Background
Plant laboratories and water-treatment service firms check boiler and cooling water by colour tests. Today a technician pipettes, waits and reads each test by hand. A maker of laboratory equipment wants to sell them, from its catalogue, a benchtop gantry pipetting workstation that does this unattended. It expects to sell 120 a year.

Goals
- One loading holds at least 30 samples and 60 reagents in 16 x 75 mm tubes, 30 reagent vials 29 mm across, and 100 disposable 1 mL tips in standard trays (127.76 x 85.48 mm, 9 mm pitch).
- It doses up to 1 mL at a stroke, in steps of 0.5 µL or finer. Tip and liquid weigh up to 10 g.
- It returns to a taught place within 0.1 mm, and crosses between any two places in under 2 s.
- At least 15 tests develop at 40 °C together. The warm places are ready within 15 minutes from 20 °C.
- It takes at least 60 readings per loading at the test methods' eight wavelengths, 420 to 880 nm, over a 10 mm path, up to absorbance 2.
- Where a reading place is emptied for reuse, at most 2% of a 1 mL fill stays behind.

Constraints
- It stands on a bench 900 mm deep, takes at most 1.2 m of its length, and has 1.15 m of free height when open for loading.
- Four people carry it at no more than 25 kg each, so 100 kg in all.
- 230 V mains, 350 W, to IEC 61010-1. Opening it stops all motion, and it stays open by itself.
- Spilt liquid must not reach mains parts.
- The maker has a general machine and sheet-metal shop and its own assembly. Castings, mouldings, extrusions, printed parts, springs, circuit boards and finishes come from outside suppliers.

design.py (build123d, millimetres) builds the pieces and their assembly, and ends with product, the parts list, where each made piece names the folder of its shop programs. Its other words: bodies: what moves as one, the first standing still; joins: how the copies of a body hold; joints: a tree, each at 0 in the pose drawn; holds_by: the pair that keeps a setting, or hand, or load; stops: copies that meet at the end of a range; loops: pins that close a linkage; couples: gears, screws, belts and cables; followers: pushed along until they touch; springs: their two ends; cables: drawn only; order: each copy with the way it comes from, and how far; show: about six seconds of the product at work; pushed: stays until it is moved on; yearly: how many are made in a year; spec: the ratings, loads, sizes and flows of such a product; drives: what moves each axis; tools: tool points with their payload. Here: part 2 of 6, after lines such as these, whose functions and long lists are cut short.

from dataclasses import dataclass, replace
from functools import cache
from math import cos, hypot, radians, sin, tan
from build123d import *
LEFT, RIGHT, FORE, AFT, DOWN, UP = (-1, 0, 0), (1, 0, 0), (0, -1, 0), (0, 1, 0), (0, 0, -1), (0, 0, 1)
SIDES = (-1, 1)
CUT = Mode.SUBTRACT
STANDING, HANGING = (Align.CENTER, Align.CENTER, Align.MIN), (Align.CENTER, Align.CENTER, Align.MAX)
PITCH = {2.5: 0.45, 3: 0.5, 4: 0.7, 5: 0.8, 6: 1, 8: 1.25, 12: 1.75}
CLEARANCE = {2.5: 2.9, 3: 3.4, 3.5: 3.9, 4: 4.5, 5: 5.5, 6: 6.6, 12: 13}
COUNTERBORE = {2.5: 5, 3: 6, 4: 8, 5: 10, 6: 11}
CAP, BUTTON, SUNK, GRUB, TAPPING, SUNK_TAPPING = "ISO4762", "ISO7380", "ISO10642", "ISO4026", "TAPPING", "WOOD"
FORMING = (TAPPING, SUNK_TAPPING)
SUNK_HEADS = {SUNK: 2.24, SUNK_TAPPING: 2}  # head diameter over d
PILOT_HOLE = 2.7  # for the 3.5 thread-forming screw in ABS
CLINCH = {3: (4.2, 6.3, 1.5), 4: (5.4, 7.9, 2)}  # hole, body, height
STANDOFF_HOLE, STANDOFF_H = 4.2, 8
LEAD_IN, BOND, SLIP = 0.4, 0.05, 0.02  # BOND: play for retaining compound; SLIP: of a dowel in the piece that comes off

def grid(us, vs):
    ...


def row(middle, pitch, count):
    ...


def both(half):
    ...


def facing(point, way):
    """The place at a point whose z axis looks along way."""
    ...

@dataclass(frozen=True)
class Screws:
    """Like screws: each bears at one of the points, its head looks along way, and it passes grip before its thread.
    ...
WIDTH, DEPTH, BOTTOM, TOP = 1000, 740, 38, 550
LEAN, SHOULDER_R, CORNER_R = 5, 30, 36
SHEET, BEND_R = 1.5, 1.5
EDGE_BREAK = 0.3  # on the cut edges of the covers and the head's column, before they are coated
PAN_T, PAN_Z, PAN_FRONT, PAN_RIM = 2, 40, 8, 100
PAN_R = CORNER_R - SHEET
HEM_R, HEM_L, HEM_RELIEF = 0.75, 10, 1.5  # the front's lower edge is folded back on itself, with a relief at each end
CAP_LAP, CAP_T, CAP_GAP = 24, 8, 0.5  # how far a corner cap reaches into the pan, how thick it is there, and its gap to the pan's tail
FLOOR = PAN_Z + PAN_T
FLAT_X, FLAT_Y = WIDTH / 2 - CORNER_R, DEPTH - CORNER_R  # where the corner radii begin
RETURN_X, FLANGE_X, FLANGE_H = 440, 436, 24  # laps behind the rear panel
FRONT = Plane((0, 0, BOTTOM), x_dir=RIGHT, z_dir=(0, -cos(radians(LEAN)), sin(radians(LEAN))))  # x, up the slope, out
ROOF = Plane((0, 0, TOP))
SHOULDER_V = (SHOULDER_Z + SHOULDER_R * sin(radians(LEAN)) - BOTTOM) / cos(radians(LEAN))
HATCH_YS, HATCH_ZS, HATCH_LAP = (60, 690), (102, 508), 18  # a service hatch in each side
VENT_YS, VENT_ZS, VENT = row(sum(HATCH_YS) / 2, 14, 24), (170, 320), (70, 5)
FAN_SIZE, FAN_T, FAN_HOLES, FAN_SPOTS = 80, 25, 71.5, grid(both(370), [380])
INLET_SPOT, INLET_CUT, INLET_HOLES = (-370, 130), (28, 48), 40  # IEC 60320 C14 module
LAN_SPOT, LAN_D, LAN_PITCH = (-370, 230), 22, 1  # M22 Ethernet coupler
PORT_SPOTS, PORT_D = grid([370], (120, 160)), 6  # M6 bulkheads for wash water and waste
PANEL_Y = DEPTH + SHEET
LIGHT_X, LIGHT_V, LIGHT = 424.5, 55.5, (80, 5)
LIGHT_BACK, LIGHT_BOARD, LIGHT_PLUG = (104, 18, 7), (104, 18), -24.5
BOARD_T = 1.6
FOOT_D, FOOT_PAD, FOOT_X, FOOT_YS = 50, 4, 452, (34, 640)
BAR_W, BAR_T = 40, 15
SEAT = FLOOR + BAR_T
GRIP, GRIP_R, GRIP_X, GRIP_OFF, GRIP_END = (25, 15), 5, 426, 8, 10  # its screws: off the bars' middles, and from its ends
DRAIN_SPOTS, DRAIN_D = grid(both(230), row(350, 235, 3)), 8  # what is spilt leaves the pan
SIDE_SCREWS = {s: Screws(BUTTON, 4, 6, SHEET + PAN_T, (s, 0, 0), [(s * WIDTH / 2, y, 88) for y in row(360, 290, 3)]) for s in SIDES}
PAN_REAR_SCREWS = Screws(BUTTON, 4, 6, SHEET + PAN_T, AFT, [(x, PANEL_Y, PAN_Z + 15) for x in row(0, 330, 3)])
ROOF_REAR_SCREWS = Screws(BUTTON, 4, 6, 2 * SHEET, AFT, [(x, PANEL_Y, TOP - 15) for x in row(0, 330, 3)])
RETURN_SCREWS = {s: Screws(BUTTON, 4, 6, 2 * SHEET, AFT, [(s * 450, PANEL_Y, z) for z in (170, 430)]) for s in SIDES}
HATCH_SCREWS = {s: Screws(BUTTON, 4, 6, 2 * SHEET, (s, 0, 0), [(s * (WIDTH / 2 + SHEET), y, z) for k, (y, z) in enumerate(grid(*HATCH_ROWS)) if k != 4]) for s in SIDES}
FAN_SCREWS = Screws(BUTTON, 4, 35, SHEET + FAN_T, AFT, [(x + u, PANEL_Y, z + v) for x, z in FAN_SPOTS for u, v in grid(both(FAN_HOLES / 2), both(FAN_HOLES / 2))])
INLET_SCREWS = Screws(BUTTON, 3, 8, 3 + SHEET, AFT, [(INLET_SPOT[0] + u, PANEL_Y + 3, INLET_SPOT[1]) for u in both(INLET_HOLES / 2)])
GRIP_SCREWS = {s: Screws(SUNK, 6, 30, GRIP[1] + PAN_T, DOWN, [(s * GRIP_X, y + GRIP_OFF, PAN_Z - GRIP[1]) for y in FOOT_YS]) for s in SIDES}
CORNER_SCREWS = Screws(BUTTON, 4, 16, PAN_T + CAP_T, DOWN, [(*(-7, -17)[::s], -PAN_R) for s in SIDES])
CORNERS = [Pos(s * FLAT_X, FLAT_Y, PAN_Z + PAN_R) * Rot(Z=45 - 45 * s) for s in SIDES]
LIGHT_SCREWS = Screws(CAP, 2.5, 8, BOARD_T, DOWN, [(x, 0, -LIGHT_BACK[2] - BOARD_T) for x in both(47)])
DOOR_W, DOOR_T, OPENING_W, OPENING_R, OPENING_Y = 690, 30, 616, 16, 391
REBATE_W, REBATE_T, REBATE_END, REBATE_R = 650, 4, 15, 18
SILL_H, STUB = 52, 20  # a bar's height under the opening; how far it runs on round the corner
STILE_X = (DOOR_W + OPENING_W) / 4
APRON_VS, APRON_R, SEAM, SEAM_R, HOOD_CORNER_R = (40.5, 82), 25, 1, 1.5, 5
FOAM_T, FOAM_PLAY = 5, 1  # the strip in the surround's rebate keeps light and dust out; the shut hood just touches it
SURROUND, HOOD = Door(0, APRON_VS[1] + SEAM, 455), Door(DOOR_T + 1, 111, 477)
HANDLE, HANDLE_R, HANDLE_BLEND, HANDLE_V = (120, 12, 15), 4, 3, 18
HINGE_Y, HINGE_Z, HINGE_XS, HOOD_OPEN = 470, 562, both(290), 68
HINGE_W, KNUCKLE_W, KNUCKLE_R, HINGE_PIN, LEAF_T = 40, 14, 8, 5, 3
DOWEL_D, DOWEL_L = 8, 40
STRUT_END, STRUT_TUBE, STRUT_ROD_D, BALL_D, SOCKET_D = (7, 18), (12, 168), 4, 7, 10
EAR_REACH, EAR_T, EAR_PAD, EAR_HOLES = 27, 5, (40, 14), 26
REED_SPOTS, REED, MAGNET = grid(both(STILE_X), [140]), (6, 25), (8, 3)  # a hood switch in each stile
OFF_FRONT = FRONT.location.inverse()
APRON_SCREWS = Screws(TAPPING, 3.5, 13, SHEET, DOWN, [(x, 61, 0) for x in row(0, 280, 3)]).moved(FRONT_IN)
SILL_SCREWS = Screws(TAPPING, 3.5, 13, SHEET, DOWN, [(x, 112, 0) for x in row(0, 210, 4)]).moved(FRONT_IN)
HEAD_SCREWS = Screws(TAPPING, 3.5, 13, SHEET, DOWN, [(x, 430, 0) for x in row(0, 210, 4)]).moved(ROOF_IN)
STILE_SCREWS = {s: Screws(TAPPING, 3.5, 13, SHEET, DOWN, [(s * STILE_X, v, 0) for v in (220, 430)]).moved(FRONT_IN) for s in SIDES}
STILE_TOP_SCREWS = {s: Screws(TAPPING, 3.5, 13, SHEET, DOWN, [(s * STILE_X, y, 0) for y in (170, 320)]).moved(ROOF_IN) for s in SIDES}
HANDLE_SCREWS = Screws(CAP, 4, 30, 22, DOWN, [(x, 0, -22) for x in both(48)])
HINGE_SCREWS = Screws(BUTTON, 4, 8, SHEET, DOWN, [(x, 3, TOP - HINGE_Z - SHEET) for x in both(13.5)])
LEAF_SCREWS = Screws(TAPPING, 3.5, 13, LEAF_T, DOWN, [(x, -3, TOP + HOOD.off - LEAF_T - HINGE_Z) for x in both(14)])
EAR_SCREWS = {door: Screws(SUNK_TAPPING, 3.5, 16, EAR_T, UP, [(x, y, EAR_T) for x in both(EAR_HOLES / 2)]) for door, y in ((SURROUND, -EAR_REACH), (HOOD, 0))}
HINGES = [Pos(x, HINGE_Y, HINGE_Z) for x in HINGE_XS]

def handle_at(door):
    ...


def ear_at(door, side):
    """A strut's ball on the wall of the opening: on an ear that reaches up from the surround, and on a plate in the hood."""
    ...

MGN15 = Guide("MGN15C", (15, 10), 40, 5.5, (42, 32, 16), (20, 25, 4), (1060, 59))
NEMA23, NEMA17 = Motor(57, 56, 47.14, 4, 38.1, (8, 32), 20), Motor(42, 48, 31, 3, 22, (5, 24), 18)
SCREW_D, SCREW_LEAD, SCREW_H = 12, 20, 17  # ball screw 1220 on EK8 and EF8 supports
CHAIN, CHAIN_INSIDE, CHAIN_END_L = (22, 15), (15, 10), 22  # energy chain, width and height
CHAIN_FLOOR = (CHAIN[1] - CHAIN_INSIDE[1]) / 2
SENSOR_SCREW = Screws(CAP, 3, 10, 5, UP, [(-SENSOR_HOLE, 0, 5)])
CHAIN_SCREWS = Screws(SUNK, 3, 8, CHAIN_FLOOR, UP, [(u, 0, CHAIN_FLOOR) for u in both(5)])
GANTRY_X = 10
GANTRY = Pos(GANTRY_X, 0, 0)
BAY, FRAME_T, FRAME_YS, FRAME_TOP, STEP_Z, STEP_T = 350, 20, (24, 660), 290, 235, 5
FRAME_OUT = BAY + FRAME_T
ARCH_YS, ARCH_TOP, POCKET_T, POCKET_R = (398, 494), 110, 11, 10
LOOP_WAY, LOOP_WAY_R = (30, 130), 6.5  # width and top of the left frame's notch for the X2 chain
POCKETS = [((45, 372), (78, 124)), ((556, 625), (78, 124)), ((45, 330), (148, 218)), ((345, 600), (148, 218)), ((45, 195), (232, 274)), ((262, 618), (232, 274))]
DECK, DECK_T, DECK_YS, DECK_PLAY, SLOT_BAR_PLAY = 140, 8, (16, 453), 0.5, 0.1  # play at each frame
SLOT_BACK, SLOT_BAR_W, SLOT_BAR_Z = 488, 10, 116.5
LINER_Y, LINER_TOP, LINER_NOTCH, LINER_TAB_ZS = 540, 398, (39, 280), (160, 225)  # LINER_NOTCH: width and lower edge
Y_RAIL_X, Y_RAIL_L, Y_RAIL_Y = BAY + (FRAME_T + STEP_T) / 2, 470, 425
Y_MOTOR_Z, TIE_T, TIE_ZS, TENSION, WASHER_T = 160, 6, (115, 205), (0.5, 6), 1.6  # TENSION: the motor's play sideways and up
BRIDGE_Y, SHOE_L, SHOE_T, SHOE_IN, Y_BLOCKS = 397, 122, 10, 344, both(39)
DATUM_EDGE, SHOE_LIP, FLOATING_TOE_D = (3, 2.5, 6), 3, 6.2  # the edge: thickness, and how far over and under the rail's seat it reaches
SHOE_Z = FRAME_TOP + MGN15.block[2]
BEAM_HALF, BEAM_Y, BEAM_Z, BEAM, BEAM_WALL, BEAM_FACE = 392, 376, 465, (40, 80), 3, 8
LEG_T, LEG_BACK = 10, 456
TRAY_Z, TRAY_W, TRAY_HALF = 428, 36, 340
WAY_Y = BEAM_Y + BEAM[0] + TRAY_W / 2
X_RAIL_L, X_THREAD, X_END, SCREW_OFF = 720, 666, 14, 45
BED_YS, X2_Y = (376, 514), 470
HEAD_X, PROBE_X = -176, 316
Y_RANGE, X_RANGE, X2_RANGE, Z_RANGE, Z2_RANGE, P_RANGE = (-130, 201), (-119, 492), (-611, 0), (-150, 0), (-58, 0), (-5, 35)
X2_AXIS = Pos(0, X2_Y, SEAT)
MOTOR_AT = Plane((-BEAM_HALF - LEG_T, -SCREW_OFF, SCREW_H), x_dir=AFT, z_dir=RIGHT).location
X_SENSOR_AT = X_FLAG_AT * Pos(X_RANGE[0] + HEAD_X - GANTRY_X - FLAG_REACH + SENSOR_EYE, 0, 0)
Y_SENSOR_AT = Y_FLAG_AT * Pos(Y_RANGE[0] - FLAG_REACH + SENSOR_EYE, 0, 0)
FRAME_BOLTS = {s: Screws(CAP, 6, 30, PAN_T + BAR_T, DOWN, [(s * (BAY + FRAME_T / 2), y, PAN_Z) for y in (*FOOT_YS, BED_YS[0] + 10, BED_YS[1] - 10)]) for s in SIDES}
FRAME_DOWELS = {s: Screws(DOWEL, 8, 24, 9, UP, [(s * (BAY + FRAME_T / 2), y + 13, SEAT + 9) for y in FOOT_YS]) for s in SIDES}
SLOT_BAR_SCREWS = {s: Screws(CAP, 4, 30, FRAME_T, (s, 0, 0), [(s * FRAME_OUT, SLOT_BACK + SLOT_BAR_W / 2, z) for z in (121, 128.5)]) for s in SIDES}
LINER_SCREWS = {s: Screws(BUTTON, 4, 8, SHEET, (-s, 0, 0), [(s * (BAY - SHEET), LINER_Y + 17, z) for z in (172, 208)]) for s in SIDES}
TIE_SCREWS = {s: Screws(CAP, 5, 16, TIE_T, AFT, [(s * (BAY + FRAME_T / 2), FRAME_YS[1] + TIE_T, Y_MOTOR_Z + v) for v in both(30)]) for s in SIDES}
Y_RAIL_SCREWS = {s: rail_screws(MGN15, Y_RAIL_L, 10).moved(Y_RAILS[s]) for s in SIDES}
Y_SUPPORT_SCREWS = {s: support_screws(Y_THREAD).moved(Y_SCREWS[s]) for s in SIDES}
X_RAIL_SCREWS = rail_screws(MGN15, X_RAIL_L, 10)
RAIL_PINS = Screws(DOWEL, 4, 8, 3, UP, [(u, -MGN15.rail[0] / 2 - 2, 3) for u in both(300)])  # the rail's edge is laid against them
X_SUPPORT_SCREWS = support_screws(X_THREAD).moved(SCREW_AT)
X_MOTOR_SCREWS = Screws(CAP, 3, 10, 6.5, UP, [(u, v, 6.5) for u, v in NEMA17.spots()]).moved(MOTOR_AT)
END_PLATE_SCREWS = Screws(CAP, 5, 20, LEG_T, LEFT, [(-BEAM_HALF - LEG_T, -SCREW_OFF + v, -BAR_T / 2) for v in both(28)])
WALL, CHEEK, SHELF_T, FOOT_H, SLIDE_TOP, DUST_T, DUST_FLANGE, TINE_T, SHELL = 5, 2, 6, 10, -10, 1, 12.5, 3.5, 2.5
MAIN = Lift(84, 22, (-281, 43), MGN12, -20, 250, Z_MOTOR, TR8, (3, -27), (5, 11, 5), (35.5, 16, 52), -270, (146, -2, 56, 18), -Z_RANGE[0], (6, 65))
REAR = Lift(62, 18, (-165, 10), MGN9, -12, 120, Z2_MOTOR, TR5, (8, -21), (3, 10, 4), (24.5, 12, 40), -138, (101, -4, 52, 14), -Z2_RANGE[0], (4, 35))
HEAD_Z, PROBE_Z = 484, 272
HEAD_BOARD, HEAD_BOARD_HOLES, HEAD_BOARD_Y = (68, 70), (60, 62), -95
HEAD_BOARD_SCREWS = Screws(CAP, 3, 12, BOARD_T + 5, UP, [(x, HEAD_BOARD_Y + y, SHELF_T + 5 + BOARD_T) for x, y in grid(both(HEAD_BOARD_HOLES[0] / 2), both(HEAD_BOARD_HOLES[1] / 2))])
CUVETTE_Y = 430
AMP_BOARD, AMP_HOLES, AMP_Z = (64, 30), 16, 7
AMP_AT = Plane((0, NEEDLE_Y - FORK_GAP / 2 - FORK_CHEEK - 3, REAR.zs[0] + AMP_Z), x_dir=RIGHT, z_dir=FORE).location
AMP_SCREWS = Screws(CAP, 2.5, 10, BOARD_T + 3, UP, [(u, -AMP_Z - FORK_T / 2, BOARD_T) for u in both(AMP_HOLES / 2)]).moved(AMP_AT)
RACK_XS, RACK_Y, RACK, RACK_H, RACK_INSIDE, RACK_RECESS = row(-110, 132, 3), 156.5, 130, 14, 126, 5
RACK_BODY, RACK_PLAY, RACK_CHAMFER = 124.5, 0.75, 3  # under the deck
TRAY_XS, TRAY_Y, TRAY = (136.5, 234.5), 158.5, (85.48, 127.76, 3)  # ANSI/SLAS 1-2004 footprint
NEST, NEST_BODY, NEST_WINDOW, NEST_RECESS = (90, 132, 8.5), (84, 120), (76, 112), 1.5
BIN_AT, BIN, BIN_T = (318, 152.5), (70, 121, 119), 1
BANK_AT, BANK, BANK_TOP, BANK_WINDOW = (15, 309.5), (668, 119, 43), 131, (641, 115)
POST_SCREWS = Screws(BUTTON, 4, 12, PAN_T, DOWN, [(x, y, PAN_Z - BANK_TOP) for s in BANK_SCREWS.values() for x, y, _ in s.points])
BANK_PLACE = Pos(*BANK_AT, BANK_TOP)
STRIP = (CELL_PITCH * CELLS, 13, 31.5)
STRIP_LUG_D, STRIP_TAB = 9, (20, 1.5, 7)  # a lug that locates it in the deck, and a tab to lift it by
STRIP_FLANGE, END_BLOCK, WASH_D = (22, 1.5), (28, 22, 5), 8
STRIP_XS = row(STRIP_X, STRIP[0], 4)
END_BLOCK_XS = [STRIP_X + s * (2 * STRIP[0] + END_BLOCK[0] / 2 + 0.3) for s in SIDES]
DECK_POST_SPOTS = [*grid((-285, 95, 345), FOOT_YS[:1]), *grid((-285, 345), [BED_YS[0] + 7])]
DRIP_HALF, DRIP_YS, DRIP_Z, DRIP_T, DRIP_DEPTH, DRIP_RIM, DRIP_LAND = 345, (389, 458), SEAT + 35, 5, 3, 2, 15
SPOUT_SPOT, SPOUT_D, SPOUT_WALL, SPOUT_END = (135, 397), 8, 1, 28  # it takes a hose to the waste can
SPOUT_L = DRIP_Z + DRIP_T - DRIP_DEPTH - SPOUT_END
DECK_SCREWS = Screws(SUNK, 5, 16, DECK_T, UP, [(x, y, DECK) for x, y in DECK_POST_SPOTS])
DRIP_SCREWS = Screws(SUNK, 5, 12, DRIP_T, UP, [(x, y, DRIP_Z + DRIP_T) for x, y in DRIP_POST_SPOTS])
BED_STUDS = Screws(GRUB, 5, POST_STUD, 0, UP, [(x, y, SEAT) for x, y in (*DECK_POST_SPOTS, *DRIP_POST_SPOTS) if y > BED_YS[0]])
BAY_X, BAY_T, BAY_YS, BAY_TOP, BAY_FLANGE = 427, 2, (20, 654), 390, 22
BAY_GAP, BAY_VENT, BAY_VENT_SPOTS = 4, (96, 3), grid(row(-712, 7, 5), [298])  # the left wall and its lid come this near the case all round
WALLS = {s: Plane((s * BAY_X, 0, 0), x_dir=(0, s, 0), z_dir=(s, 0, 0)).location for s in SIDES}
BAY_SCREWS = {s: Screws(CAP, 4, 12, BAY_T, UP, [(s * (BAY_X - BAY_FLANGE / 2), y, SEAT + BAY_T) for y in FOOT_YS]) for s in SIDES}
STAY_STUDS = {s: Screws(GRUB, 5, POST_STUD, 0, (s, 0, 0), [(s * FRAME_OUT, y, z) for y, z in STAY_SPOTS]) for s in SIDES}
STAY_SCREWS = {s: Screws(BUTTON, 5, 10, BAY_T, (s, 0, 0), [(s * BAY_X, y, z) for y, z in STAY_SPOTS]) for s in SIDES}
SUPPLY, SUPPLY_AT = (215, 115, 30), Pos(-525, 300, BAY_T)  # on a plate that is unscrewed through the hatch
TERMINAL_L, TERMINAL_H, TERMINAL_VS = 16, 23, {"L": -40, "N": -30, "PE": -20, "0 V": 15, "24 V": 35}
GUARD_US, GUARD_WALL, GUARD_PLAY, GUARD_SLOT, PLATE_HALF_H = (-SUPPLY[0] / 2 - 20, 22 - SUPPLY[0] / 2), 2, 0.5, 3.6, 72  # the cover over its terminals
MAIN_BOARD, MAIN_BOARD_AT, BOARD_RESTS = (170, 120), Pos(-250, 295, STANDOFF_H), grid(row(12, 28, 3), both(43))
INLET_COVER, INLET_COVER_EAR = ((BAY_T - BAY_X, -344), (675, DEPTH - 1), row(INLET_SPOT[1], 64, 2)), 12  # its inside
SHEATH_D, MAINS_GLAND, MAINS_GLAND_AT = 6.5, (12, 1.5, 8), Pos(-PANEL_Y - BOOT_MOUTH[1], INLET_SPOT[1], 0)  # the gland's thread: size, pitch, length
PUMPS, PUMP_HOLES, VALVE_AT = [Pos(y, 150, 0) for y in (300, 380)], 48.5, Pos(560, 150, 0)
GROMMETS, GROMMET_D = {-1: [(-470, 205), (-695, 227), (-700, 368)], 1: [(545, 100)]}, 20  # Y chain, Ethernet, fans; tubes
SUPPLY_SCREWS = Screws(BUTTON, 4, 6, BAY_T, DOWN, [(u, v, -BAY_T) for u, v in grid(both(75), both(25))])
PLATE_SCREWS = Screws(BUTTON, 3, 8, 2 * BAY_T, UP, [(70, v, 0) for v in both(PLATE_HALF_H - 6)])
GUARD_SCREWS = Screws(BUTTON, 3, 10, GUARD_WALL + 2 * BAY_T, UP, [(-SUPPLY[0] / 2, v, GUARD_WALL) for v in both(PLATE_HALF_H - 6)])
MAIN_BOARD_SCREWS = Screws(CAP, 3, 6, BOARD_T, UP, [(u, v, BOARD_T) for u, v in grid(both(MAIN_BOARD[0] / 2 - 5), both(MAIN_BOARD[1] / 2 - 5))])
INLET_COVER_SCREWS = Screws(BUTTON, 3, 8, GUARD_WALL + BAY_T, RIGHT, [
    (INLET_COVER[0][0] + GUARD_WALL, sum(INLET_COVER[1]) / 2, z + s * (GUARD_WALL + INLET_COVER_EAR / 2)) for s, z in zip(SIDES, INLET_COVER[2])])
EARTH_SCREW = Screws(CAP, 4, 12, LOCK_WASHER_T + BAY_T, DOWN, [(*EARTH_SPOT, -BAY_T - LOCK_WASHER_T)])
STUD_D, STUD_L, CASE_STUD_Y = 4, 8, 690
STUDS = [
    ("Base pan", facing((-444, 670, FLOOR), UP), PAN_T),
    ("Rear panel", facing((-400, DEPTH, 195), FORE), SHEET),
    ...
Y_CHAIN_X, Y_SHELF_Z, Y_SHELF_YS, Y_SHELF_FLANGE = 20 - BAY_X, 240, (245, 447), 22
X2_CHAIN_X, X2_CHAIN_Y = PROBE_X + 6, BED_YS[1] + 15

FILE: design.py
CHAIN_ENDS = {
    "X2": (Pos(X2_CHAIN_X + sum(X2_RANGE) / 2, X2_CHAIN_Y, FLOOR) * Rot(Z=180), Pos(X2_CHAIN_X, X2_CHAIN_Y, PROBE_Z + REAR.zs[0]) * Rot(Z=180)),
    "Y": (Pos(Y_CHAIN_X, BRIDGE_Y + sum(Y_RANGE) / 2, Y_SHELF_Z) * Rot(Z=-90), Pos(Y_CHAIN_X, BRIDGE_Y, SHOE_Z + SHOE_T) * Rot(Z=-90)),
    "X": (Pos(GANTRY_X, WAY_Y, TRAY_Z + SHEET), Pos(HEAD_X, WAY_Y, HEAD_Z + MAIN.zs[1]) * Rot(X=180)),
}
# The ends that sit on sheet have clinch nuts behind it
CHAIN_NUTS = {host: replace(CHAIN_SCREWS, grip=CHAIN_FLOOR + t).moved(CHAIN_ENDS[axis][end]) for host, axis, end, t in (
    ("Base pan", "X2", 0, PAN_T), ("Chain shelf", "Y", 0, SHEET), ("Cable tray", "X", 0, SHEET), ("Cable arm", "X", 1, DUST_T))}
Y_SHELF_SCREWS = Screws(BUTTON, 3, 8, BAY_T + SHEET, LEFT, [(-BAY_X, y, Y_SHELF_Z - 14) for y in row(sum(Y_SHELF_YS) / 2, 140, 2)])


# ---------------------------------------------------------------- features that many pieces share
def block(xs, ys, zs, mode=Mode.ADD):
    """A box between these limits."""
    with Locations((min(xs), min(ys), min(zs))):
        Box(*(abs(b - a) for a, b in (xs, ys, zs)), align=(Align.MIN,) * 3, mode=mode)


def panel(us, vs, radius=0, mode=Mode.ADD):
    """A rectangle between these limits, in the sketch that is open."""
    with Locations((sum(us) / 2, sum(vs) / 2)):
        size = abs(us[1] - us[0]), abs(vs[1] - vs[0])
        RectangleRounded(*size, radius, mode=mode) if radius else Rectangle(*size, mode=mode)


def corners(sketch, *spots):
    return [v for v in sketch.vertices() if any(hypot(v.X - u, v.Y - w) < 0.01 for u, w in spots)]


def holes(places, d, depth, lead_in=0):
    """Holes that go in along -z of each place."""
    with Locations(*places):
        Cylinder(d / 2, depth, align=HANGING, mode=CUT)
        if lead_in:
            Cone(d / 2, d / 2 + lead_in, lead_in, align=HANGING, mode=CUT)


def clearance(*sets, counterbore=0):
    """Clearance holes for these screws, with their countersinks, or counterbores of that depth."""
    for s in sets:
        d = CLEARANCE[s.d]
        holes(s.at(), d, s.grip, (SUNK_HEADS[s.kind] * s.d - d) / 2 if s.kind in SUNK_HEADS else 0)
        if counterbore:
            holes(s.at(-counterbore), COUNTERBORE[s.d], counterbore)


def tapped(*sets, through=0):
    """Tapped holes for these screws, blind or through a wall; pilot holes for thread-forming screws."""
    for s in sets:
        if s.kind in FORMING:
            holes(s.at(s.grip), PILOT_HOLE, s.length - s.grip + 2)
        elif through:
            holes(s.at(s.grip), s.d, through)
        else:
            thread = s.length - s.grip + 2 * PITCH[s.d]
            holes(s.at(s.grip), s.d, thread)
            holes(s.at(s.grip), s.d - PITCH[s.d], thread + 2 * PITCH[s.d])


def dowel_seats(pins, through):
    """Reamed through the piece that they are pressed into."""
    holes(pins.at(pins.grip), pins.d, through, LEAD_IN)


def dowel_holes(pins, depth):
    """Reamed in the piece that slips onto them."""
    holes([p * Rot(X=180) for p in pins.at(pins.grip)], pins.d + SLIP, depth, LEAD_IN)


def stop_seat(pin):
    """The pin is bonded in, and stands on the floor of its hole."""
    holes(pin.at(pin.grip), pin.d + 2 * BOND, pin.length - pin.grip)


def clinch_holes(*sets):
    """In the last sheet that these screws pass."""
    for s in sets:
        holes([p * Rot(X=180) for p in s.at(s.grip)], CLINCH[s.d][0], PAN_T)


def clinch_places(*sets):
    return [p * Rot(X=180) for s in sets for p in s.at(s.grip)]


def stud_holes(host):
    for name, place, t in STUDS:
        if name == host:
            holes([place], STUD_D, t)


def dressed(sheet):
    """A bent sheet with the cut edges of both sides broken, as it goes to the coater. Holes smaller than the drains stay square, for screw heads and clinch nuts."""
    with BuildPart() as broken:
        add(sheet)
        faces = broken.faces()
        sides = list(faces.sort_by(SortBy.AREA)[-2:])
        for face in sides:  # on over every bend
            sides += [f for f in faces if f not in sides and any(f.normal_at(e @ 0.5).dot(face.normal_at(e @ 0.5)) > 0.999 for e in f.edges() if e in face.edges())]
        rims = [edge for face in sides for edge in face.edges() if not edge.is_closed or 2 * edge.radius > DRAIN_D - 0.1]
        chamfer([edge for edge in rims if rims.count(edge) == 1], EDGE_BREAK)
    return broken.part


def folded(plane, points, t, radii=None):
    """The section of a bent sheet. The points follow one face; the metal lies to their left. Radii are inner ones."""
    radii = radii or [BEND_R] * (len(points) - 2)
    spots = [Vector(p) for p in points]
    runs = [(b - a).normalized() for a, b in zip(spots, spots[1:])]
    faces = []
    for off in (0, t):
        shift = [Vector(-r.Y, r.X) * off for r in runs]
        edges, last = [], spots[0] + shift[0]
        for k, radius in enumerate(radii):
            a, b = runs[k], runs[k + 1]
            turn, half = (1 if a.cross(b).Z > 0 else -1), radians(a.get_angle(b)) / 2
            r = radius + (t if turn > 0 else 0)
            start, end = spots[k + 1] - a * r * tan(half) + shift[k], spots[k + 1] + b * r * tan(half) + shift[k + 1]
            edges += [Edge.make_line(last, start), Edge.make_tangent_arc(start, a, end)]
            last = end
        faces.append([*edges, Edge.make_line(last, spots[-1] + shift[-1])])
    ends = [Edge.make_line(faces[0][k] @ u, faces[1][k] @ u) for k, u in ((0, 0), (-1, 1))]
    return plane * Face(Wire([*faces[0], *faces[1], *ends]))


def turned(profile):
    """The half section (radius, z) of a round piece, ready to revolve about z."""
    with BuildSketch(Plane.XZ) as section:
        with BuildLine():
            Polyline(*profile, close=True)
        make_face()
    return section.sketch


def across(x):
    return Plane.YZ.offset(x)


def level(z):
    return Plane.XY.offset(z)


def on_front(v, out):
    """(y, z) of a point that lies v up the front and stands out from it."""
    p = FRONT.from_local_coords((0, v, out))
    return p.Y, p.Z


def knee(out):
    """(y, z) where front and top would meet, both moved out by so much."""
    return on_front(SHOULDER_V + (SHOULDER_R + out) * tan(radians(90 - LEAN) / 2), out)


def wrap(x, v, y, inner, outer):
    """The section of a layer that runs from v up the front, round the shoulder and back to y."""
    return folded(across(x), [on_front(v, inner), knee(inner), (y, TOP + inner)], outer - inner, [SHOULDER_R + inner])


def along_x(places):
    return [p * Rot(Y=90) for p in places]


# ---------------------------------------------------------------- case
def make_base_pan():
    with BuildPart() as pan:
        x = WIDTH / 2 - SHEET
        section = folded(Plane.XZ.offset(-PAN_FRONT), [(-x, PAN_RIM), (-x, PAN_Z), (x, PAN_Z), (x, PAN_RIM)], PAN_T, [PAN_R - PAN_T] * 2)
        extrude(section, FLAT_Y - PAN_FRONT, dir=AFT)
        block(both(FLAT_X - CAP_GAP), (FLAT_Y, DEPTH - 8), (PAN_Z, FLOOR))
        extrude(folded(Plane.YZ, [(DEPTH - 8, PAN_Z), (DEPTH, PAN_Z), (DEPTH, PAN_Z + FLANGE_H)], PAN_T, [PAN_T]), FLANGE_X, both=True)
        holes([Pos(x, y, FLOOR) for x, y in grid(both(FOOT_X), FOOT_YS)], CLEARANCE[12], PAN_T)
        for s in (*(b.moved(GANTRY) for b in FRAME_BOLTS.values()), POST_SCREWS.moved(BANK_PLACE)):
            holes(s.at(), CLEARANCE[s.d], PAN_T)
        for s in GRIP_SCREWS.values():
            holes(s.at(GRIP[1]), CLEARANCE[s.d], PAN_T)
        clearance(*(CORNER_SCREWS.moved(c) for c in CORNERS))
        holes([Pos(x, y, FLOOR) for x, y in DRAIN_SPOTS], DRAIN_D, PAN_T)
        holes([Pos(*SPOUT_SPOT, FLOOR)], SPOUT_D + 2, PAN_T)
        clinch_holes(*SIDE_SCREWS.values(), PAN_REAR_SCREWS, CHAIN_NUTS["Base pan"])
        stud_holes("Base pan")
    return pan.part


def make_skin():
    """Front and top in one sheet, welded to the side panels and dressed."""
    with BuildPart() as skin:
        extrude(wrap(0, 2 * CORNER_R, FLAT_Y - CORNER_R, -SHEET, 0), WIDTH / 2, both=True)
        fold = HEM_R + SHEET
        with BuildSketch(FRONT) as skirt:
            panel(both(WIDTH / 2), (0, 2 * CORNER_R))
            fillet(skirt.vertices().group_by(Axis.Y)[0], CORNER_R)
            panel(both(FLAT_X), (0, fold + HEM_RELIEF), mode=CUT)
        extrude(amount=-SHEET)
        with BuildSketch(Plane(FRONT.origin, x_dir=FRONT.y_dir, z_dir=RIGHT)):  # the hem: up the slope, out
            with Locations((fold, -fold)):
                Circle(fold)
                Circle(HEM_R, mode=CUT)
            panel((fold, 2 * fold), (-2 * fold, 0), mode=CUT)
            panel((fold, fold + HEM_RELIEF), (-SHEET, 0))
            panel((fold, fold + HEM_L), (-2 * fold, SHEET - 2 * fold))
        extrude(amount=FLAT_X - HEM_RELIEF, both=True)
        with BuildSketch(ROOF) as tail:
            panel(both(WIDTH / 2), (FLAT_Y - CORNER_R, DEPTH))
            fillet(tail.vertices().group_by(Axis.Y)[-1], CORNER_R)
            panel(both(FLANGE_X + 2), (DEPTH - 6, DEPTH), mode=CUT)
        extrude(amount=-SHEET)
        extrude(folded(Plane.YZ, [(DEPTH, TOP - FLANGE_H), (DEPTH, TOP), (DEPTH - 6, TOP)], SHEET), FLANGE_X, both=True)
        # the opening, 2 larger all round than the surround's
        half = OPENING_W / 2 + 2
        with BuildSketch(FRONT):
            panel(both(half), (SURROUND.foot + SILL_H - 2, SHOULDER_V + 2 * SHOULDER_R + OPENING_R), OPENING_R + 2)
        extrude(amount=-SHOULDER_R, mode=CUT)
        with BuildSketch(ROOF):
            panel(both(half), (0, OPENING_Y + 2), OPENING_R + 2)
        extrude(amount=-SHOULDER_R, mode=CUT)
        with BuildSketch(FRONT):
            with Locations((LIGHT_X, LIGHT_V)):
                SlotOverall(LIGHT[0] + 0.4, LIGHT[1] + 0.4)
            with Locations(*REED_SPOTS):
                Circle(REED[0] / 2 + 1)
        extrude(amount=-SHEET, mode=CUT)
        clearance(APRON_SCREWS, SILL_SCREWS, HEAD_SCREWS, *STILE_SCREWS.values(), *STILE_TOP_SCREWS.values(), *(HINGE_SCREWS.moved(h) for h in HINGES))
        clinch_holes(ROOF_REAR_SCREWS)
    return skin.part


def make_side_panel(side):
    low, x = PAN_Z + PAN_R, WIDTH / 2
    with BuildPart() as wall:
        with BuildSketch(across(x - SHEET)) as outline:
            start = on_front((low - BOTTOM + SHEET * sin(radians(LEAN))) / cos(radians(LEAN)), -SHEET)
            Polygon(start, (FLAT_Y - 10, low), (FLAT_Y - 10, TOP - SHEET), knee(-SHEET), align=None)
            fillet(corners(outline, knee(-SHEET)), SHOULDER_R - SHEET)
            panel(*((a + HATCH_LAP, b - HATCH_LAP) for a, b in (HATCH_YS, HATCH_ZS)), 10, CUT)
        extrude(amount=SHEET)
        extrude(folded(level(low), [(x, FLAT_Y - 10), (x, DEPTH), (RETURN_X, DEPTH)], SHEET, [CORNER_R - SHEET]), TOP - SHEET - low, dir=UP)
        holes(SIDE_SCREWS[1].at(), CLEARANCE[4], SHEET)
        clinch_holes(RETURN_SCREWS[1], HATCH_SCREWS[1])
        stud_holes("Right panel")
        if side < 0:
            mirror(about=Plane.YZ, mode=Mode.REPLACE)
    return wall.part


@cache
def make_hatch():  # drawn on the right side
    with BuildPart() as hatch:
        with BuildSketch(across(WIDTH / 2)):
            panel(HATCH_YS, HATCH_ZS, 10)
            with Locations(*grid(VENT_YS, VENT_ZS)):
                SlotOverall(*VENT, rotation=90, mode=CUT)
        extrude(amount=SHEET)
        clearance(HATCH_SCREWS[1])
        stud_holes(("Hatch", 2))
    return hatch.part


def make_rear_panel():
    with BuildPart() as wall:
        with BuildSketch(Plane.XZ.offset(-PANEL_Y)):
            panel(both(FLAT_X - 3), (FLOOR + 2, TOP - 4), 6)
            for x, z in FAN_SPOTS:
                for v in row(0, 8, 9):
                    with Locations((x, z + v)):
                        SlotOverall(round(2 * (37 ** 2 - v ** 2) ** 0.5), 5, mode=CUT)
            with Locations(INLET_SPOT):
                RectangleRounded(*INLET_CUT, 2, mode=CUT)
            with Locations(LAN_SPOT):
                Circle(LAN_D / 2 + 0.15, mode=CUT)
            with Locations(*PORT_SPOTS):
                Circle(PORT_D / 2 + 0.15, mode=CUT)
        extrude(amount=SHEET)
        for s in (PAN_REAR_SCREWS, ROOF_REAR_SCREWS, *RETURN_SCREWS.values(), FAN_SCREWS):
            holes(s.at(), CLEARANCE[s.d], SHEET)
        clinch_holes(INLET_SCREWS)
        stud_holes("Rear panel")
    return wall.part


@cache
def make_corner_cap():  # closes a rear lower corner; its laps lie in the pan, and the pad between them is screwed down
    seat = PAN_R - PAN_T
    with BuildPart() as cap:
        Sphere(PAN_R)
        Sphere(seat - CAP_T, mode=CUT)
        block((0, PAN_R), (0, PAN_R), (-PAN_R, 0), Mode.INTERSECT)
        for plane, way in ((Plane.XZ, FORE), (Plane.YZ, LEFT)):
            with BuildSketch(plane):
                Circle(seat)
                Circle(seat - CAP_T, mode=CUT)
                panel((0, seat), (-seat, 0), mode=Mode.INTERSECT)
            extrude(amount=CAP_LAP, dir=way)
        block((-CAP_LAP, 0), (-CAP_LAP, 0), (-seat, CAP_T - seat))
        clearance(CORNER_SCREWS)
    return cap.part


@cache
def make_lifting_rail():  # round-edged bar, drawn on the right side
    ys = [y for _, y, _ in GRIP_SCREWS[1].points]
    with BuildPart() as rail:
        with BuildSketch(Plane.XZ.offset(GRIP_END - ys[0])):
            panel(row(GRIP_X, GRIP[0], 2), (PAN_Z - GRIP[1], PAN_Z), GRIP_R)
        extrude(amount=ys[1] - ys[0] + 2 * GRIP_END, dir=AFT)
        clearance(GRIP_SCREWS[1])
    return rail.part


@cache
def make_cross_bar():
    with BuildPart() as bar:
        block(both(FLAT_X - 2), both(BAR_W / 2), (0, BAR_T))
        holes([Pos(x, 0, BAR_T) for x in both(FOOT_X)], 12, BAR_T)
        holes([Pos(GANTRY_X + s.points[0][0], 0, BAR_T) for s in FRAME_BOLTS.values()], CLEARANCE[6], BAR_T)
        holes([Pos(s.points[0][0], 0, BAR_T) for s in BAY_SCREWS.values()], 4, BAR_T)
        holes([Pos(x, GRIP_OFF, BAR_T) for x in both(GRIP_X)], GRIP_SCREWS[1].d, BAR_T)
        holes([Pos(x, 0, BAR_T) for x, y in DECK_POST_SPOTS if y == FOOT_YS[0]], DECK_SCREWS.d, BAR_T)
        for pins in FRAME_DOWELS.values():
            dowel_seats(replace(pins, points=pins.points[:1]).moved(Pos(GANTRY_X, -FOOT_YS[0], -FLOOR)), BAR_T)
    return bar.part


def make_light_bar():
    with BuildPart() as bar:
        with BuildSketch():
            RectangleRounded(*LIGHT_BACK[:2], 3)
        extrude(amount=-LIGHT_BACK[2])
        with BuildSketch():
            SlotOverall(*LIGHT)
        extrude(amount=SHEET + 0.5)
        with BuildSketch(level(-LIGHT_BACK[2])):
            RectangleRounded(LIGHT[0] + 4, 13, 3.5)
        extrude(amount=3, mode=CUT)
        tapped(LIGHT_SCREWS, through=LIGHT_BACK[2])
    return bar.part


def make_board(size, spots, d):
    with BuildPart() as board:
        with BuildSketch():
            RectangleRounded(*size, 2)
            with Locations(*spots):
                Circle(d / 2, mode=CUT)
        extrude(amount=BOARD_T)
    return board.part


def make_light_board():
    return make_board(LIGHT_BOARD, [p[:2] for p in LIGHT_SCREWS.points], 2.7)


def make_main_board():
    return make_board(MAIN_BOARD, [p[:2] for p in MAIN_BOARD_SCREWS.points], 3.2)


def make_head_board():
    return make_board(HEAD_BOARD, [(x, y - HEAD_BOARD_Y) for x, y, _ in HEAD_BOARD_SCREWS.points], 3.2)


def make_photometer_board():
    return make_board(AMP_BOARD, [p[:2] for p in AMP_SCREWS.moved(AMP_AT.inverse()).points], 2.7)


def bay_wall(side, ys, top_flange):
    """A wall with its foot turned in and its top turned out, and the holes that both have."""
    inner, foot = side * (BAY_X - BAY_T), SEAT + BAY_T
    section = [(side * (BAY_X + top_flange), BAY_TOP), (inner, BAY_TOP), (inner, foot), (side * (BAY_X - BAY_FLANGE), foot)][::side]
    extrude(folded(Plane.XZ.offset(-ys[0]), section, BAY_T, [BAY_T] * 2), ys[1] - ys[0], dir=AFT)
    clearance(BAY_SCREWS[side], STAY_SCREWS[side])
    holes([WALLS[side] * Pos(*spot) for spot in GROMMETS[side]], GROMMET_D, BAY_T)


def make_electrics_wall():  # an earthed barrier from front to rear, whose top is the bay's lid
    inset, motor = SHEET + BAY_GAP, NEMA17.size / 2 + BAY_GAP
    lid_front = round((BAY_TOP - BOTTOM) * tan(radians(LEAN)) + inset)
    on_wall = lambda screws, place: screws.moved(WALLS[-1] * place)
    with BuildPart() as wall:
        bay_wall(-1, (PAN_FRONT, DEPTH - inset), WIDTH / 2 - inset - BAY_X)
        with BuildSketch(across(-WIDTH / 2)):  # it follows the sloping front, and straddles the X2 motor
            Polygon((0, SEAT + 10), (PAN_FRONT, SEAT + 10), (lid_front, BAY_TOP - 10), (lid_front, BAY_TOP), (0, BAY_TOP), align=None)
            panel(row(X2_Y - SCREW_OFF, 2 * motor, 2), (0, SEAT + SCREW_H + motor), 2)
        extrude(amount=WIDTH / 2, mode=CUT)
        with BuildSketch(level(BAY_TOP)):  # the lid follows the case's corner, and lets its earth stud pass
            panel((-WIDTH / 2, -FLAT_X), (FLAT_Y, DEPTH))
            with Locations((-FLAT_X, FLAT_Y)):
                Circle(CORNER_R - inset, mode=CUT)
            panel((-WIDTH / 2, STUD_L + 2 - WIDTH / 2), row(CASE_STUD_Y, 12, 2), 2)
        extrude(amount=-BAY_T, mode=CUT)
        with BuildSketch(Plane(WALLS[-1])):
            with Locations(*BAY_VENT_SPOTS):
                SlotOverall(*BAY_VENT, rotation=90)
            with Locations(MAINS_GLAND_AT):
                Circle(MAINS_GLAND[0] / 2 + 0.15)
        extrude(amount=-BAY_T, mode=CUT)
        holes(on_wall(SUPPLY_SCREWS, SUPPLY_AT).at(-BAY_T), 10, 2 * BAY_T)  # room for their heads
        clearance(on_wall(EARTH_SCREW, Pos()), Y_SHELF_SCREWS)
        clinch_holes(*ON_ELECTRICS, *ON_SUPPLY_PLATE, INLET_COVER_SCREWS)
        stud_holes("Electrics wall")
        holes(on_wall(MAIN_BOARD_SCREWS, MAIN_BOARD_AT).at(BOARD_T + STANDOFF_H), STANDOFF_HOLE, BAY_T)
    return wall.part


def make_fluidics_wall():  # carries the pumps and the valve
    with BuildPart() as wall:
        bay_wall(1, BAY_YS, BAY_FLANGE)
        block((BAY_X - BAY_T, WIDTH / 2), (BAY_YS[0], BAY_YS[0] + 30), (SEAT + 40, BAY_TOP), CUT)  # room for the sloping front
        holes([WALLS[1] * p for p in PUMPS], 30, BAY_T)
        clinch_holes(*ON_FLUIDICS)
    return wall.part


def make_inlet_cover():  # the wall closes its side, and the rear panel its back
    xs, ys, zs = INLET_COVER
    depth, height = (ys[0] - GUARD_WALL, ys[1]), (zs[0] - GUARD_WALL, zs[1] + GUARD_WALL)
    with BuildPart() as cover:
        block((xs[0], xs[1] + GUARD_WALL), depth, height)
        block((xs[0], xs[0] + GUARD_WALL), depth, (height[0] - INLET_COVER_EAR, height[1] + INLET_COVER_EAR))
        block(xs, ys, zs, CUT)
        clearance(INLET_COVER_SCREWS)
    return cover.part


def make_supply_plate():
    with BuildPart() as plate:
        with BuildSketch():
            panel((GUARD_US[0], SUPPLY[0] / 2 - 20), both(PLATE_HALF_H), 3)
        extrude(amount=-BAY_T)
        clearance(SUPPLY_SCREWS, PLATE_SCREWS, GUARD_SCREWS)
    return plate.part


def make_terminal_cover():  # keeps fingers from the supply's 230 V terminals; the wires leave through its slots
    half, top = SUPPLY[1] / 2 + GUARD_PLAY, SUPPLY[2] + GUARD_PLAY
    with BuildPart() as cover:
        block(GUARD_US, both(half + GUARD_WALL), (0, top + GUARD_WALL))
        block(GUARD_US, both(PLATE_HALF_H), (0, GUARD_WALL))
        block((GUARD_US[0] + GUARD_WALL, GUARD_US[1]), both(half), (0, top), CUT)
        with BuildSketch(across(GUARD_US[0])):
            with Locations(*grid(TERMINAL_VS.values(), [0])):
                SlotCenterToCenter(2 * TERMINAL_H, GUARD_SLOT, rotation=90)
        extrude(amount=GUARD_WALL, mode=CUT)
        clearance(GUARD_SCREWS)
    return cover.part

def make_chain_shelf():  # the Y chain lies on it
    wall = BAY_T - BAY_X
    with BuildPart() as shelf:
        section = [(Y_CHAIN_X + CHAIN[0] / 2 + 1, Y_SHELF_Z), (wall, Y_SHELF_Z), (wall, Y_SHELF_Z - Y_SHELF_FLANGE)]
        extrude(folded(Plane.XZ.offset(-Y_SHELF_YS[0]), section, SHEET), Y_SHELF_YS[1] - Y_SHELF_YS[0], dir=AFT)
        clinch_holes(Y_SHELF_SCREWS, CHAIN_NUTS["Chain shelf"])
    return shelf.part


# ---------------------------------------------------------------- surround and hood
def dowel_places(door, end):
    """Where the hood's bars are dowelled to its sides; z looks out of the bar."""
    mid = door.off + (DOOR_T - REBATE_T) / 2
    if end == "front":
        return [FRONT.location * facing((x, door.foot + SILL_H + STUB, mid), AFT) for x in both(STILE_X)]
    return [facing((x, OPENING_Y - STUB, TOP + mid), FORE) for x in both(STILE_X)]


def make_door_side(door, side):
    v, y = door.foot + SILL_H + STUB, OPENING_Y - STUB
    with BuildPart() as stile:
        extrude(wrap(side * DOOR_W / 2, v, y, door.off, door.off + DOOR_T), (DOOR_W - REBATE_W) / 2, dir=(-side, 0, 0))
        extrude(wrap(side * REBATE_W / 2, v, y, door.off, door.off + DOOR_T - REBATE_T), (REBATE_W - OPENING_W) / 2, dir=(-side, 0, 0))
        tapped(EAR_SCREWS[door].moved(ear_at(door, side)))
        if door == SURROUND:
            tapped(STILE_SCREWS[side], STILE_TOP_SCREWS[side])
        else:
            holes([dowel_places(door, end)[side > 0] * Rot(X=180) for end in ("front", "rear")], DOWEL_D + 0.1, DOWEL_L / 2 + 1, LEAD_IN)
    return stile.part


def door_bar(plane, edge, opening, way, corner_r=0):
    """A cross bar of a door frame with both corners of the opening, which lies that way from it."""
    far = opening + way * 4 * STUB
    with BuildSketch(plane) as outline:
        panel(both(DOOR_W / 2), (edge, opening + way * STUB))
        if corner_r:
            fillet(corners(outline, *grid(both(DOOR_W / 2), [edge])), corner_r)
        panel(both(OPENING_W / 2), (opening, far), OPENING_R, CUT)
    extrude(outline.sketch, DOOR_T)
    with BuildSketch(plane.offset(DOOR_T)) as rebate:
        panel(both(REBATE_W / 2), (opening - way * REBATE_END, far), REBATE_R)
    extrude(rebate.sketch, -REBATE_T, mode=CUT)


def make_door_sill(door):  # lies on the plane of the front
    with BuildPart() as bar:
        door_bar(level(door.off), door.foot, door.foot + SILL_H, 1, HOOD_CORNER_R if door == HOOD else SEAM_R)
        clearance(HANDLE_SCREWS.moved(OFF_FRONT * handle_at(door)), counterbore=DOOR_T - HANDLE_SCREWS.grip)
        spots = [facing((x, v, door.off), DOWN) for x, v in REED_SPOTS]
        if door == SURROUND:
            tapped(SILL_SCREWS.moved(OFF_FRONT))
            holes(spots, REED[0] + 0.1, REED[1] - SHEET - 1.5)
        else:
            holes(spots, MAGNET[0] + 0.1, MAGNET[1])
            holes([OFF_FRONT * p for p in dowel_places(door, "front")], DOWEL_D + 0.1, DOWEL_L / 2, LEAD_IN)
    return bar.part


def make_door_head(door):
    with BuildPart() as bar:
        door_bar(ROOF.offset(door.off), door.back, OPENING_Y, -1)
        if door == SURROUND:
            tapped(HEAD_SCREWS)
        else:
            tapped(*(LEAF_SCREWS.moved(h) for h in HINGES))
            holes(dowel_places(door, "rear"), DOWEL_D + 0.1, DOWEL_L / 2, LEAD_IN)
    return bar.part


def make_apron():  # lies on the plane of the front
    with BuildPart() as apron:
        with BuildSketch() as outline:
            panel(both(DOOR_W / 2), APRON_VS)
            fillet(outline.vertices().group_by(Axis.Y)[0], APRON_R)
            fillet(outline.vertices().group_by(Axis.Y)[-1], SEAM_R)
        extrude(amount=DOOR_T)
        tapped(APRON_SCREWS.moved(OFF_FRONT))
    return apron.part


def rebate_sheet(door, t, play):
    """A sheet that lies in a door frame's rebate, so far from its walls."""
    floor, half = door.off + DOOR_T - REBATE_T, REBATE_W / 2 - play
    v, y = door.foot + SILL_H - REBATE_END + play, OPENING_Y + REBATE_END - play
    extrude(wrap(0, v + 2 * REBATE_R, y - 2 * REBATE_R, floor, floor + t), half, both=True)
    for plane, span, end in ((FRONT, (v, v + 2 * REBATE_R), 0), (ROOF, (y - 2 * REBATE_R, y), -1)):
        with BuildSketch(plane.offset(floor)) as tip:
            panel(both(half), span)
            fillet(tip.vertices().group_by(Axis.Y)[end], REBATE_R - play)
        extrude(tip.sketch, t)


def make_pane():
    with BuildPart() as pane:
        rebate_sheet(HOOD, REBATE_T, 0.5)
    return pane.part


def make_foam_strip():
    with BuildPart() as strip:
        rebate_sheet(SURROUND, FOAM_T, FOAM_PLAY)
        for plane, span in ((FRONT, (SURROUND.foot + SILL_H, DEPTH)), (ROOF, (-DEPTH, OPENING_Y))):
            with BuildSketch(plane):
                panel(both(OPENING_W / 2), span, OPENING_R)
            extrude(amount=2 * DOOR_T, both=True, mode=CUT)
    return strip.part


@cache
def make_handle():
    with BuildPart() as handle:
        with BuildSketch():
            RectangleRounded(*HANDLE[:2], HANDLE_R)
        extrude(amount=HANDLE[2])
        fillet(handle.edges().group_by(Axis.Z)[-1], HANDLE_BLEND)
        with BuildSketch(Plane.XZ.offset(HANDLE[1] / 2)):  # finger groove underneath
            with Locations((0, HANDLE[2] / 2 - 0.5)):
                SlotOverall(76, 9)
        extrude(amount=-7, mode=CUT)
        tapped(HANDLE_SCREWS)
    return handle.part


@cache
def make_hinge_block():
    base = TOP - HINGE_Z
    with BuildPart() as fork:
        with BuildSketch(Plane.YZ):
            Circle(KNUCKLE_R)
            panel(both(KNUCKLE_R), (base, 0))
        extrude(amount=HINGE_W / 2, both=True)
        block(both(KNUCKLE_W / 2 + 0.2), both(KNUCKLE_R), (base + 3, KNUCKLE_R), CUT)
        holes(along_x([Pos(HINGE_W / 2, 0, 0)]), HINGE_PIN, HINGE_W, LEAD_IN)
        tapped(HINGE_SCREWS)
    return fork.part


@cache
def make_hinge_leaf():
    top = TOP + HOOD.off - HINGE_Z
    with BuildPart() as leaf:
        block(both(HINGE_W / 2), (-13, 7), (top - LEAF_T, top))
        with BuildSketch(Plane.YZ):
            Circle(KNUCKLE_R - 1)
            panel(both(KNUCKLE_R - 1), (0, top))
        extrude(amount=KNUCKLE_W / 2, both=True)
        holes(along_x([Pos(KNUCKLE_W / 2, 0, 0)]), HINGE_PIN + 0.1, KNUCKLE_W)
        clearance(LEAF_SCREWS)
    return leaf.part


@cache
def make_strut_ear():
    with BuildPart() as ear:
        with BuildSketch(level(1)) as outline:
            with Locations((0, -EAR_REACH)):
                RectangleRounded(*EAR_PAD, 4)
            with Locations((0, -EAR_REACH / 2)):
                SlotCenterToCenter(EAR_REACH, SOCKET_D + 2, rotation=90)
            fillet(corners(outline, *grid(both(SOCKET_D / 2 + 1), [EAR_PAD[1] / 2 - EAR_REACH])), 4)
        extrude(amount=EAR_T - 1)
        with BuildSketch():
            with Locations((0, -EAR_REACH)):
                RectangleRounded(*EAR_PAD, 4)
        extrude(amount=1)
        holes([Pos(0, 0, EAR_T)], 4, EAR_T)
        clearance(EAR_SCREWS[SURROUND])
    return ear.part


@cache
def make_strut_plate():
    with BuildPart() as plate:
        with BuildSketch():
            RectangleRounded(*EAR_PAD, 4)
        extrude(amount=EAR_T)
        holes([Pos(0, 0, EAR_T)], 4, EAR_T)
        clearance(EAR_SCREWS[HOOD])
    return plate.part


# ---------------------------------------------------------------- gantry
def make_side_frame(side):
    out = side * FRAME_OUT
    with BuildPart() as frame:
        with BuildSketch(across(out)) as outline:
            Polygon((FRAME_YS[0], SEAT), (FRAME_YS[1], SEAT), (FRAME_YS[1], FRAME_TOP), (FRAME_YS[0] + 6, FRAME_TOP), align=None)
            panel(ARCH_YS, (0, ARCH_TOP), POCKET_R, CUT)
            if side < 0:
                panel(row(X2_CHAIN_Y, LOOP_WAY[0], 2), (0, LOOP_WAY[1]), LOOP_WAY_R, CUT)
        extrude(amount=-side * FRAME_T)
        block((side * BAY, side * (BAY + STEP_T)), FRAME_YS, (STEP_Z, FRAME_TOP), CUT)
        with BuildSketch(across(out)):
            for ys, zs in POCKETS:
                panel(ys, zs, POCKET_R)
        extrude(amount=-side * POCKET_T, mode=CUT)
        tapped(FRAME_BOLTS[side], Y_RAIL_SCREWS[side], Y_SUPPORT_SCREWS[side], TIE_SCREWS[side], STAY_STUDS[side])
        tapped(LINER_SCREWS[side], through=FRAME_T)
        clearance(SLOT_BAR_SCREWS[side])
        dowel_holes(FRAME_DOWELS[side], FRAME_DOWELS[side].grip + 3)
        if side < 0:
            edge = MGN15.rail[0] / 2 - Y_RAIL_X
            block((edge, edge + DATUM_EDGE[0]), row(Y_RAIL_Y, Y_RAIL_L, 2), (FRAME_TOP - DATUM_EDGE[2], FRAME_TOP + DATUM_EDGE[1]))
            tapped(SENSOR_SCREW.moved(Y_SENSOR_AT))
    return frame.part


def make_deck():
    with BuildPart() as deck:
        with BuildSketch(level(DECK)):
            panel([GANTRY_X + x for x in both(BAY - DECK_PLAY)], DECK_YS)
            with Locations(*grid(RACK_XS, [RACK_Y])):
                add(rack_plan(RACK_BODY, 5, RACK_PLAY), mode=CUT)
            with Locations(*grid(TRAY_XS, [TRAY_Y])):
                RectangleRounded(NEST_BODY[0] + 0.4, NEST_BODY[1] + 0.4, 4.5, mode=CUT)
            with Locations(BIN_AT):
                RectangleRounded(BIN[0] + 3, BIN[1] + 3, 4.5, mode=CUT)
            with Locations(BANK_AT):
                RectangleRounded(*BANK_WINDOW, 4.5, mode=CUT)
            panel((END_BLOCK_XS[0] - 10, END_BLOCK_XS[1] + 10), row(CUVETTE_Y, STRIP[1] + 0.4, 2), 4.5, CUT)
        extrude(amount=-DECK_T)
        with BuildSketch(level(DECK)):
            panel((END_BLOCK_XS[0] - END_BLOCK[0] / 2 - 2, END_BLOCK_XS[1] + END_BLOCK[0] / 2 + 2), row(CUVETTE_Y, STRIP_FLANGE[0] + 0.6, 2), 4.5)
            with Locations(*grid(STRIP_XS, [CUVETTE_Y - STRIP_FLANGE[0] / 2])):
                Circle(STRIP_LUG_D / 2 + 0.1)
        extrude(amount=-STRIP_FLANGE[1], mode=CUT)
        clearance(DECK_SCREWS)
    return deck.part


def make_drip_tray():
    (x, y), xs = SPOUT_SPOT, row(GANTRY_X, 2 * DRIP_HALF, 2)
    with BuildPart() as tray:
        with BuildSketch(level(DRIP_Z)):
            panel(xs, DRIP_YS, 4.5 + DRIP_RIM)
        extrude(amount=DRIP_T)
        with BuildSketch(level(DRIP_Z + DRIP_T)):
            panel((xs[0] + DRIP_RIM, xs[1] - DRIP_RIM), (DRIP_YS[0] + DRIP_LAND, DRIP_YS[1] - DRIP_RIM), 4.5)
            panel(row(x, 3 * SPOUT_D, 2), (DRIP_YS[0] + DRIP_RIM, CUVETTE_Y), 4.5)
        extrude(amount=-DRIP_DEPTH, mode=CUT)
        holes([Pos(x, y, DRIP_Z + DRIP_T)], SPOUT_D + 2 * BOND, DRIP_T)
        clearance(DRIP_SCREWS)
    return tray.part


def make_spout():
    return make_ring(SPOUT_D, SPOUT_D - 2 * SPOUT_WALL, SPOUT_L)


def make_slot_bar():
    """The black rear wall of the rear head's slot; it carries the liner's front edge."""
    with BuildPart() as bar:
        block(both(BAY - SLOT_BAR_PLAY), (SLOT_BACK, SLOT_BACK + SLOT_BAR_W), (SLOT_BAR_Z, DECK - SHEET))
        tapped(*SLOT_BAR_SCREWS.values())
    return bar.part


def make_back_liner():
    with BuildPart() as liner:
        section = folded(Plane.YZ, [(LINER_Y + 22, LINER_TOP), (LINER_Y, LINER_TOP), (LINER_Y, DECK), (SLOT_BACK, DECK)], SHEET)
        extrude(section, BAY - 0.5, both=True)
        for s in SIDES:
            block((s * (BAY - LINER_NOTCH[0]), s * BAY), (LINER_Y, DEPTH), (LINER_NOTCH[1], LINER_TOP), CUT)
            block((s * (BAY - 6), s * BAY), (LINER_Y, DEPTH), (LINER_TAB_ZS[0] - 2, LINER_TAB_ZS[1] + 2), CUT)
            tab = [(s * (BAY - 6), LINER_Y), (s * BAY, LINER_Y), (s * BAY, LINER_Y + 26)][::s]
            extrude(folded(level(LINER_TAB_ZS[0]), tab, SHEET), LINER_TAB_ZS[1] - LINER_TAB_ZS[0], dir=UP)
        clearance(*LINER_SCREWS.values())
    return liner.part


def make_rear_tie():  # carries the Y motor, whose slots tension both belts
    with BuildPart() as tie:
        with BuildSketch(Plane.XZ.offset(-FRAME_YS[1])):
            panel(both(FRAME_OUT), TIE_ZS, 4)
            with Locations((0, Y_MOTOR_Z)):
                SlotCenterToCenter(2 * TENSION[1], NEMA23.pilot + 0.4 + 2 * TENSION[0], rotation=90, mode=CUT)
            with Locations(*NEMA23.spots(0, Y_MOTOR_Z)):
                SlotCenterToCenter(2 * TENSION[1], CLEARANCE[4] + 2 * TENSION[0], rotation=90, mode=CUT)
            for s in SIDES:
                panel((s * 70, s * 320), row(Y_MOTOR_Z, 46, 2), POCKET_R, CUT)
        extrude(amount=-TIE_T)
        clearance(*TIE_SCREWS.values())
    return tie.part


def make_bed():  # of the rear head's axis
    with BuildPart() as bed:
        block(both(BEAM_HALF), [y - X2_Y for y in BED_YS], (-BAR_T, 0))
        for s in FRAME_BOLTS.values():
            holes(s.moved(X2_AXIS.inverse()).at(PAN_T)[2:], CLEARANCE[6], BAR_T)
        tapped(X_RAIL_SCREWS, X_SUPPORT_SCREWS, END_PLATE_SCREWS, SENSOR_SCREW.moved(X_SENSOR_AT))
        onto_bed = (GANTRY * X2_AXIS).inverse()
        tapped(BED_STUDS.moved(onto_bed))
        holes([onto_bed * Pos(*SPOUT_SPOT, SEAT)], SPOUT_D + 1, BAR_T)
        dowel_seats(RAIL_PINS, BAR_T)
    return bed.part


def motor_seat(axis):
    holes([axis * MOTOR_AT * Rot(X=180)], NEMA17.pilot + 0.1, LEG_T, LEAD_IN)
    clearance(X_MOTOR_SCREWS.moved(axis), counterbore=LEG_T - X_MOTOR_SCREWS.grip)


def make_end_plate():  # holds the X2 motor
    with BuildPart() as plate:
        with BuildSketch(across(-BEAM_HALF)):
            panel(row(-SCREW_OFF, 70, 2), (1 - BAR_T, SCREW_H + 23), 4)
        extrude(amount=-LEG_T)
        motor_seat(Pos())
        clearance(END_PLATE_SCREWS)
    return plate.part
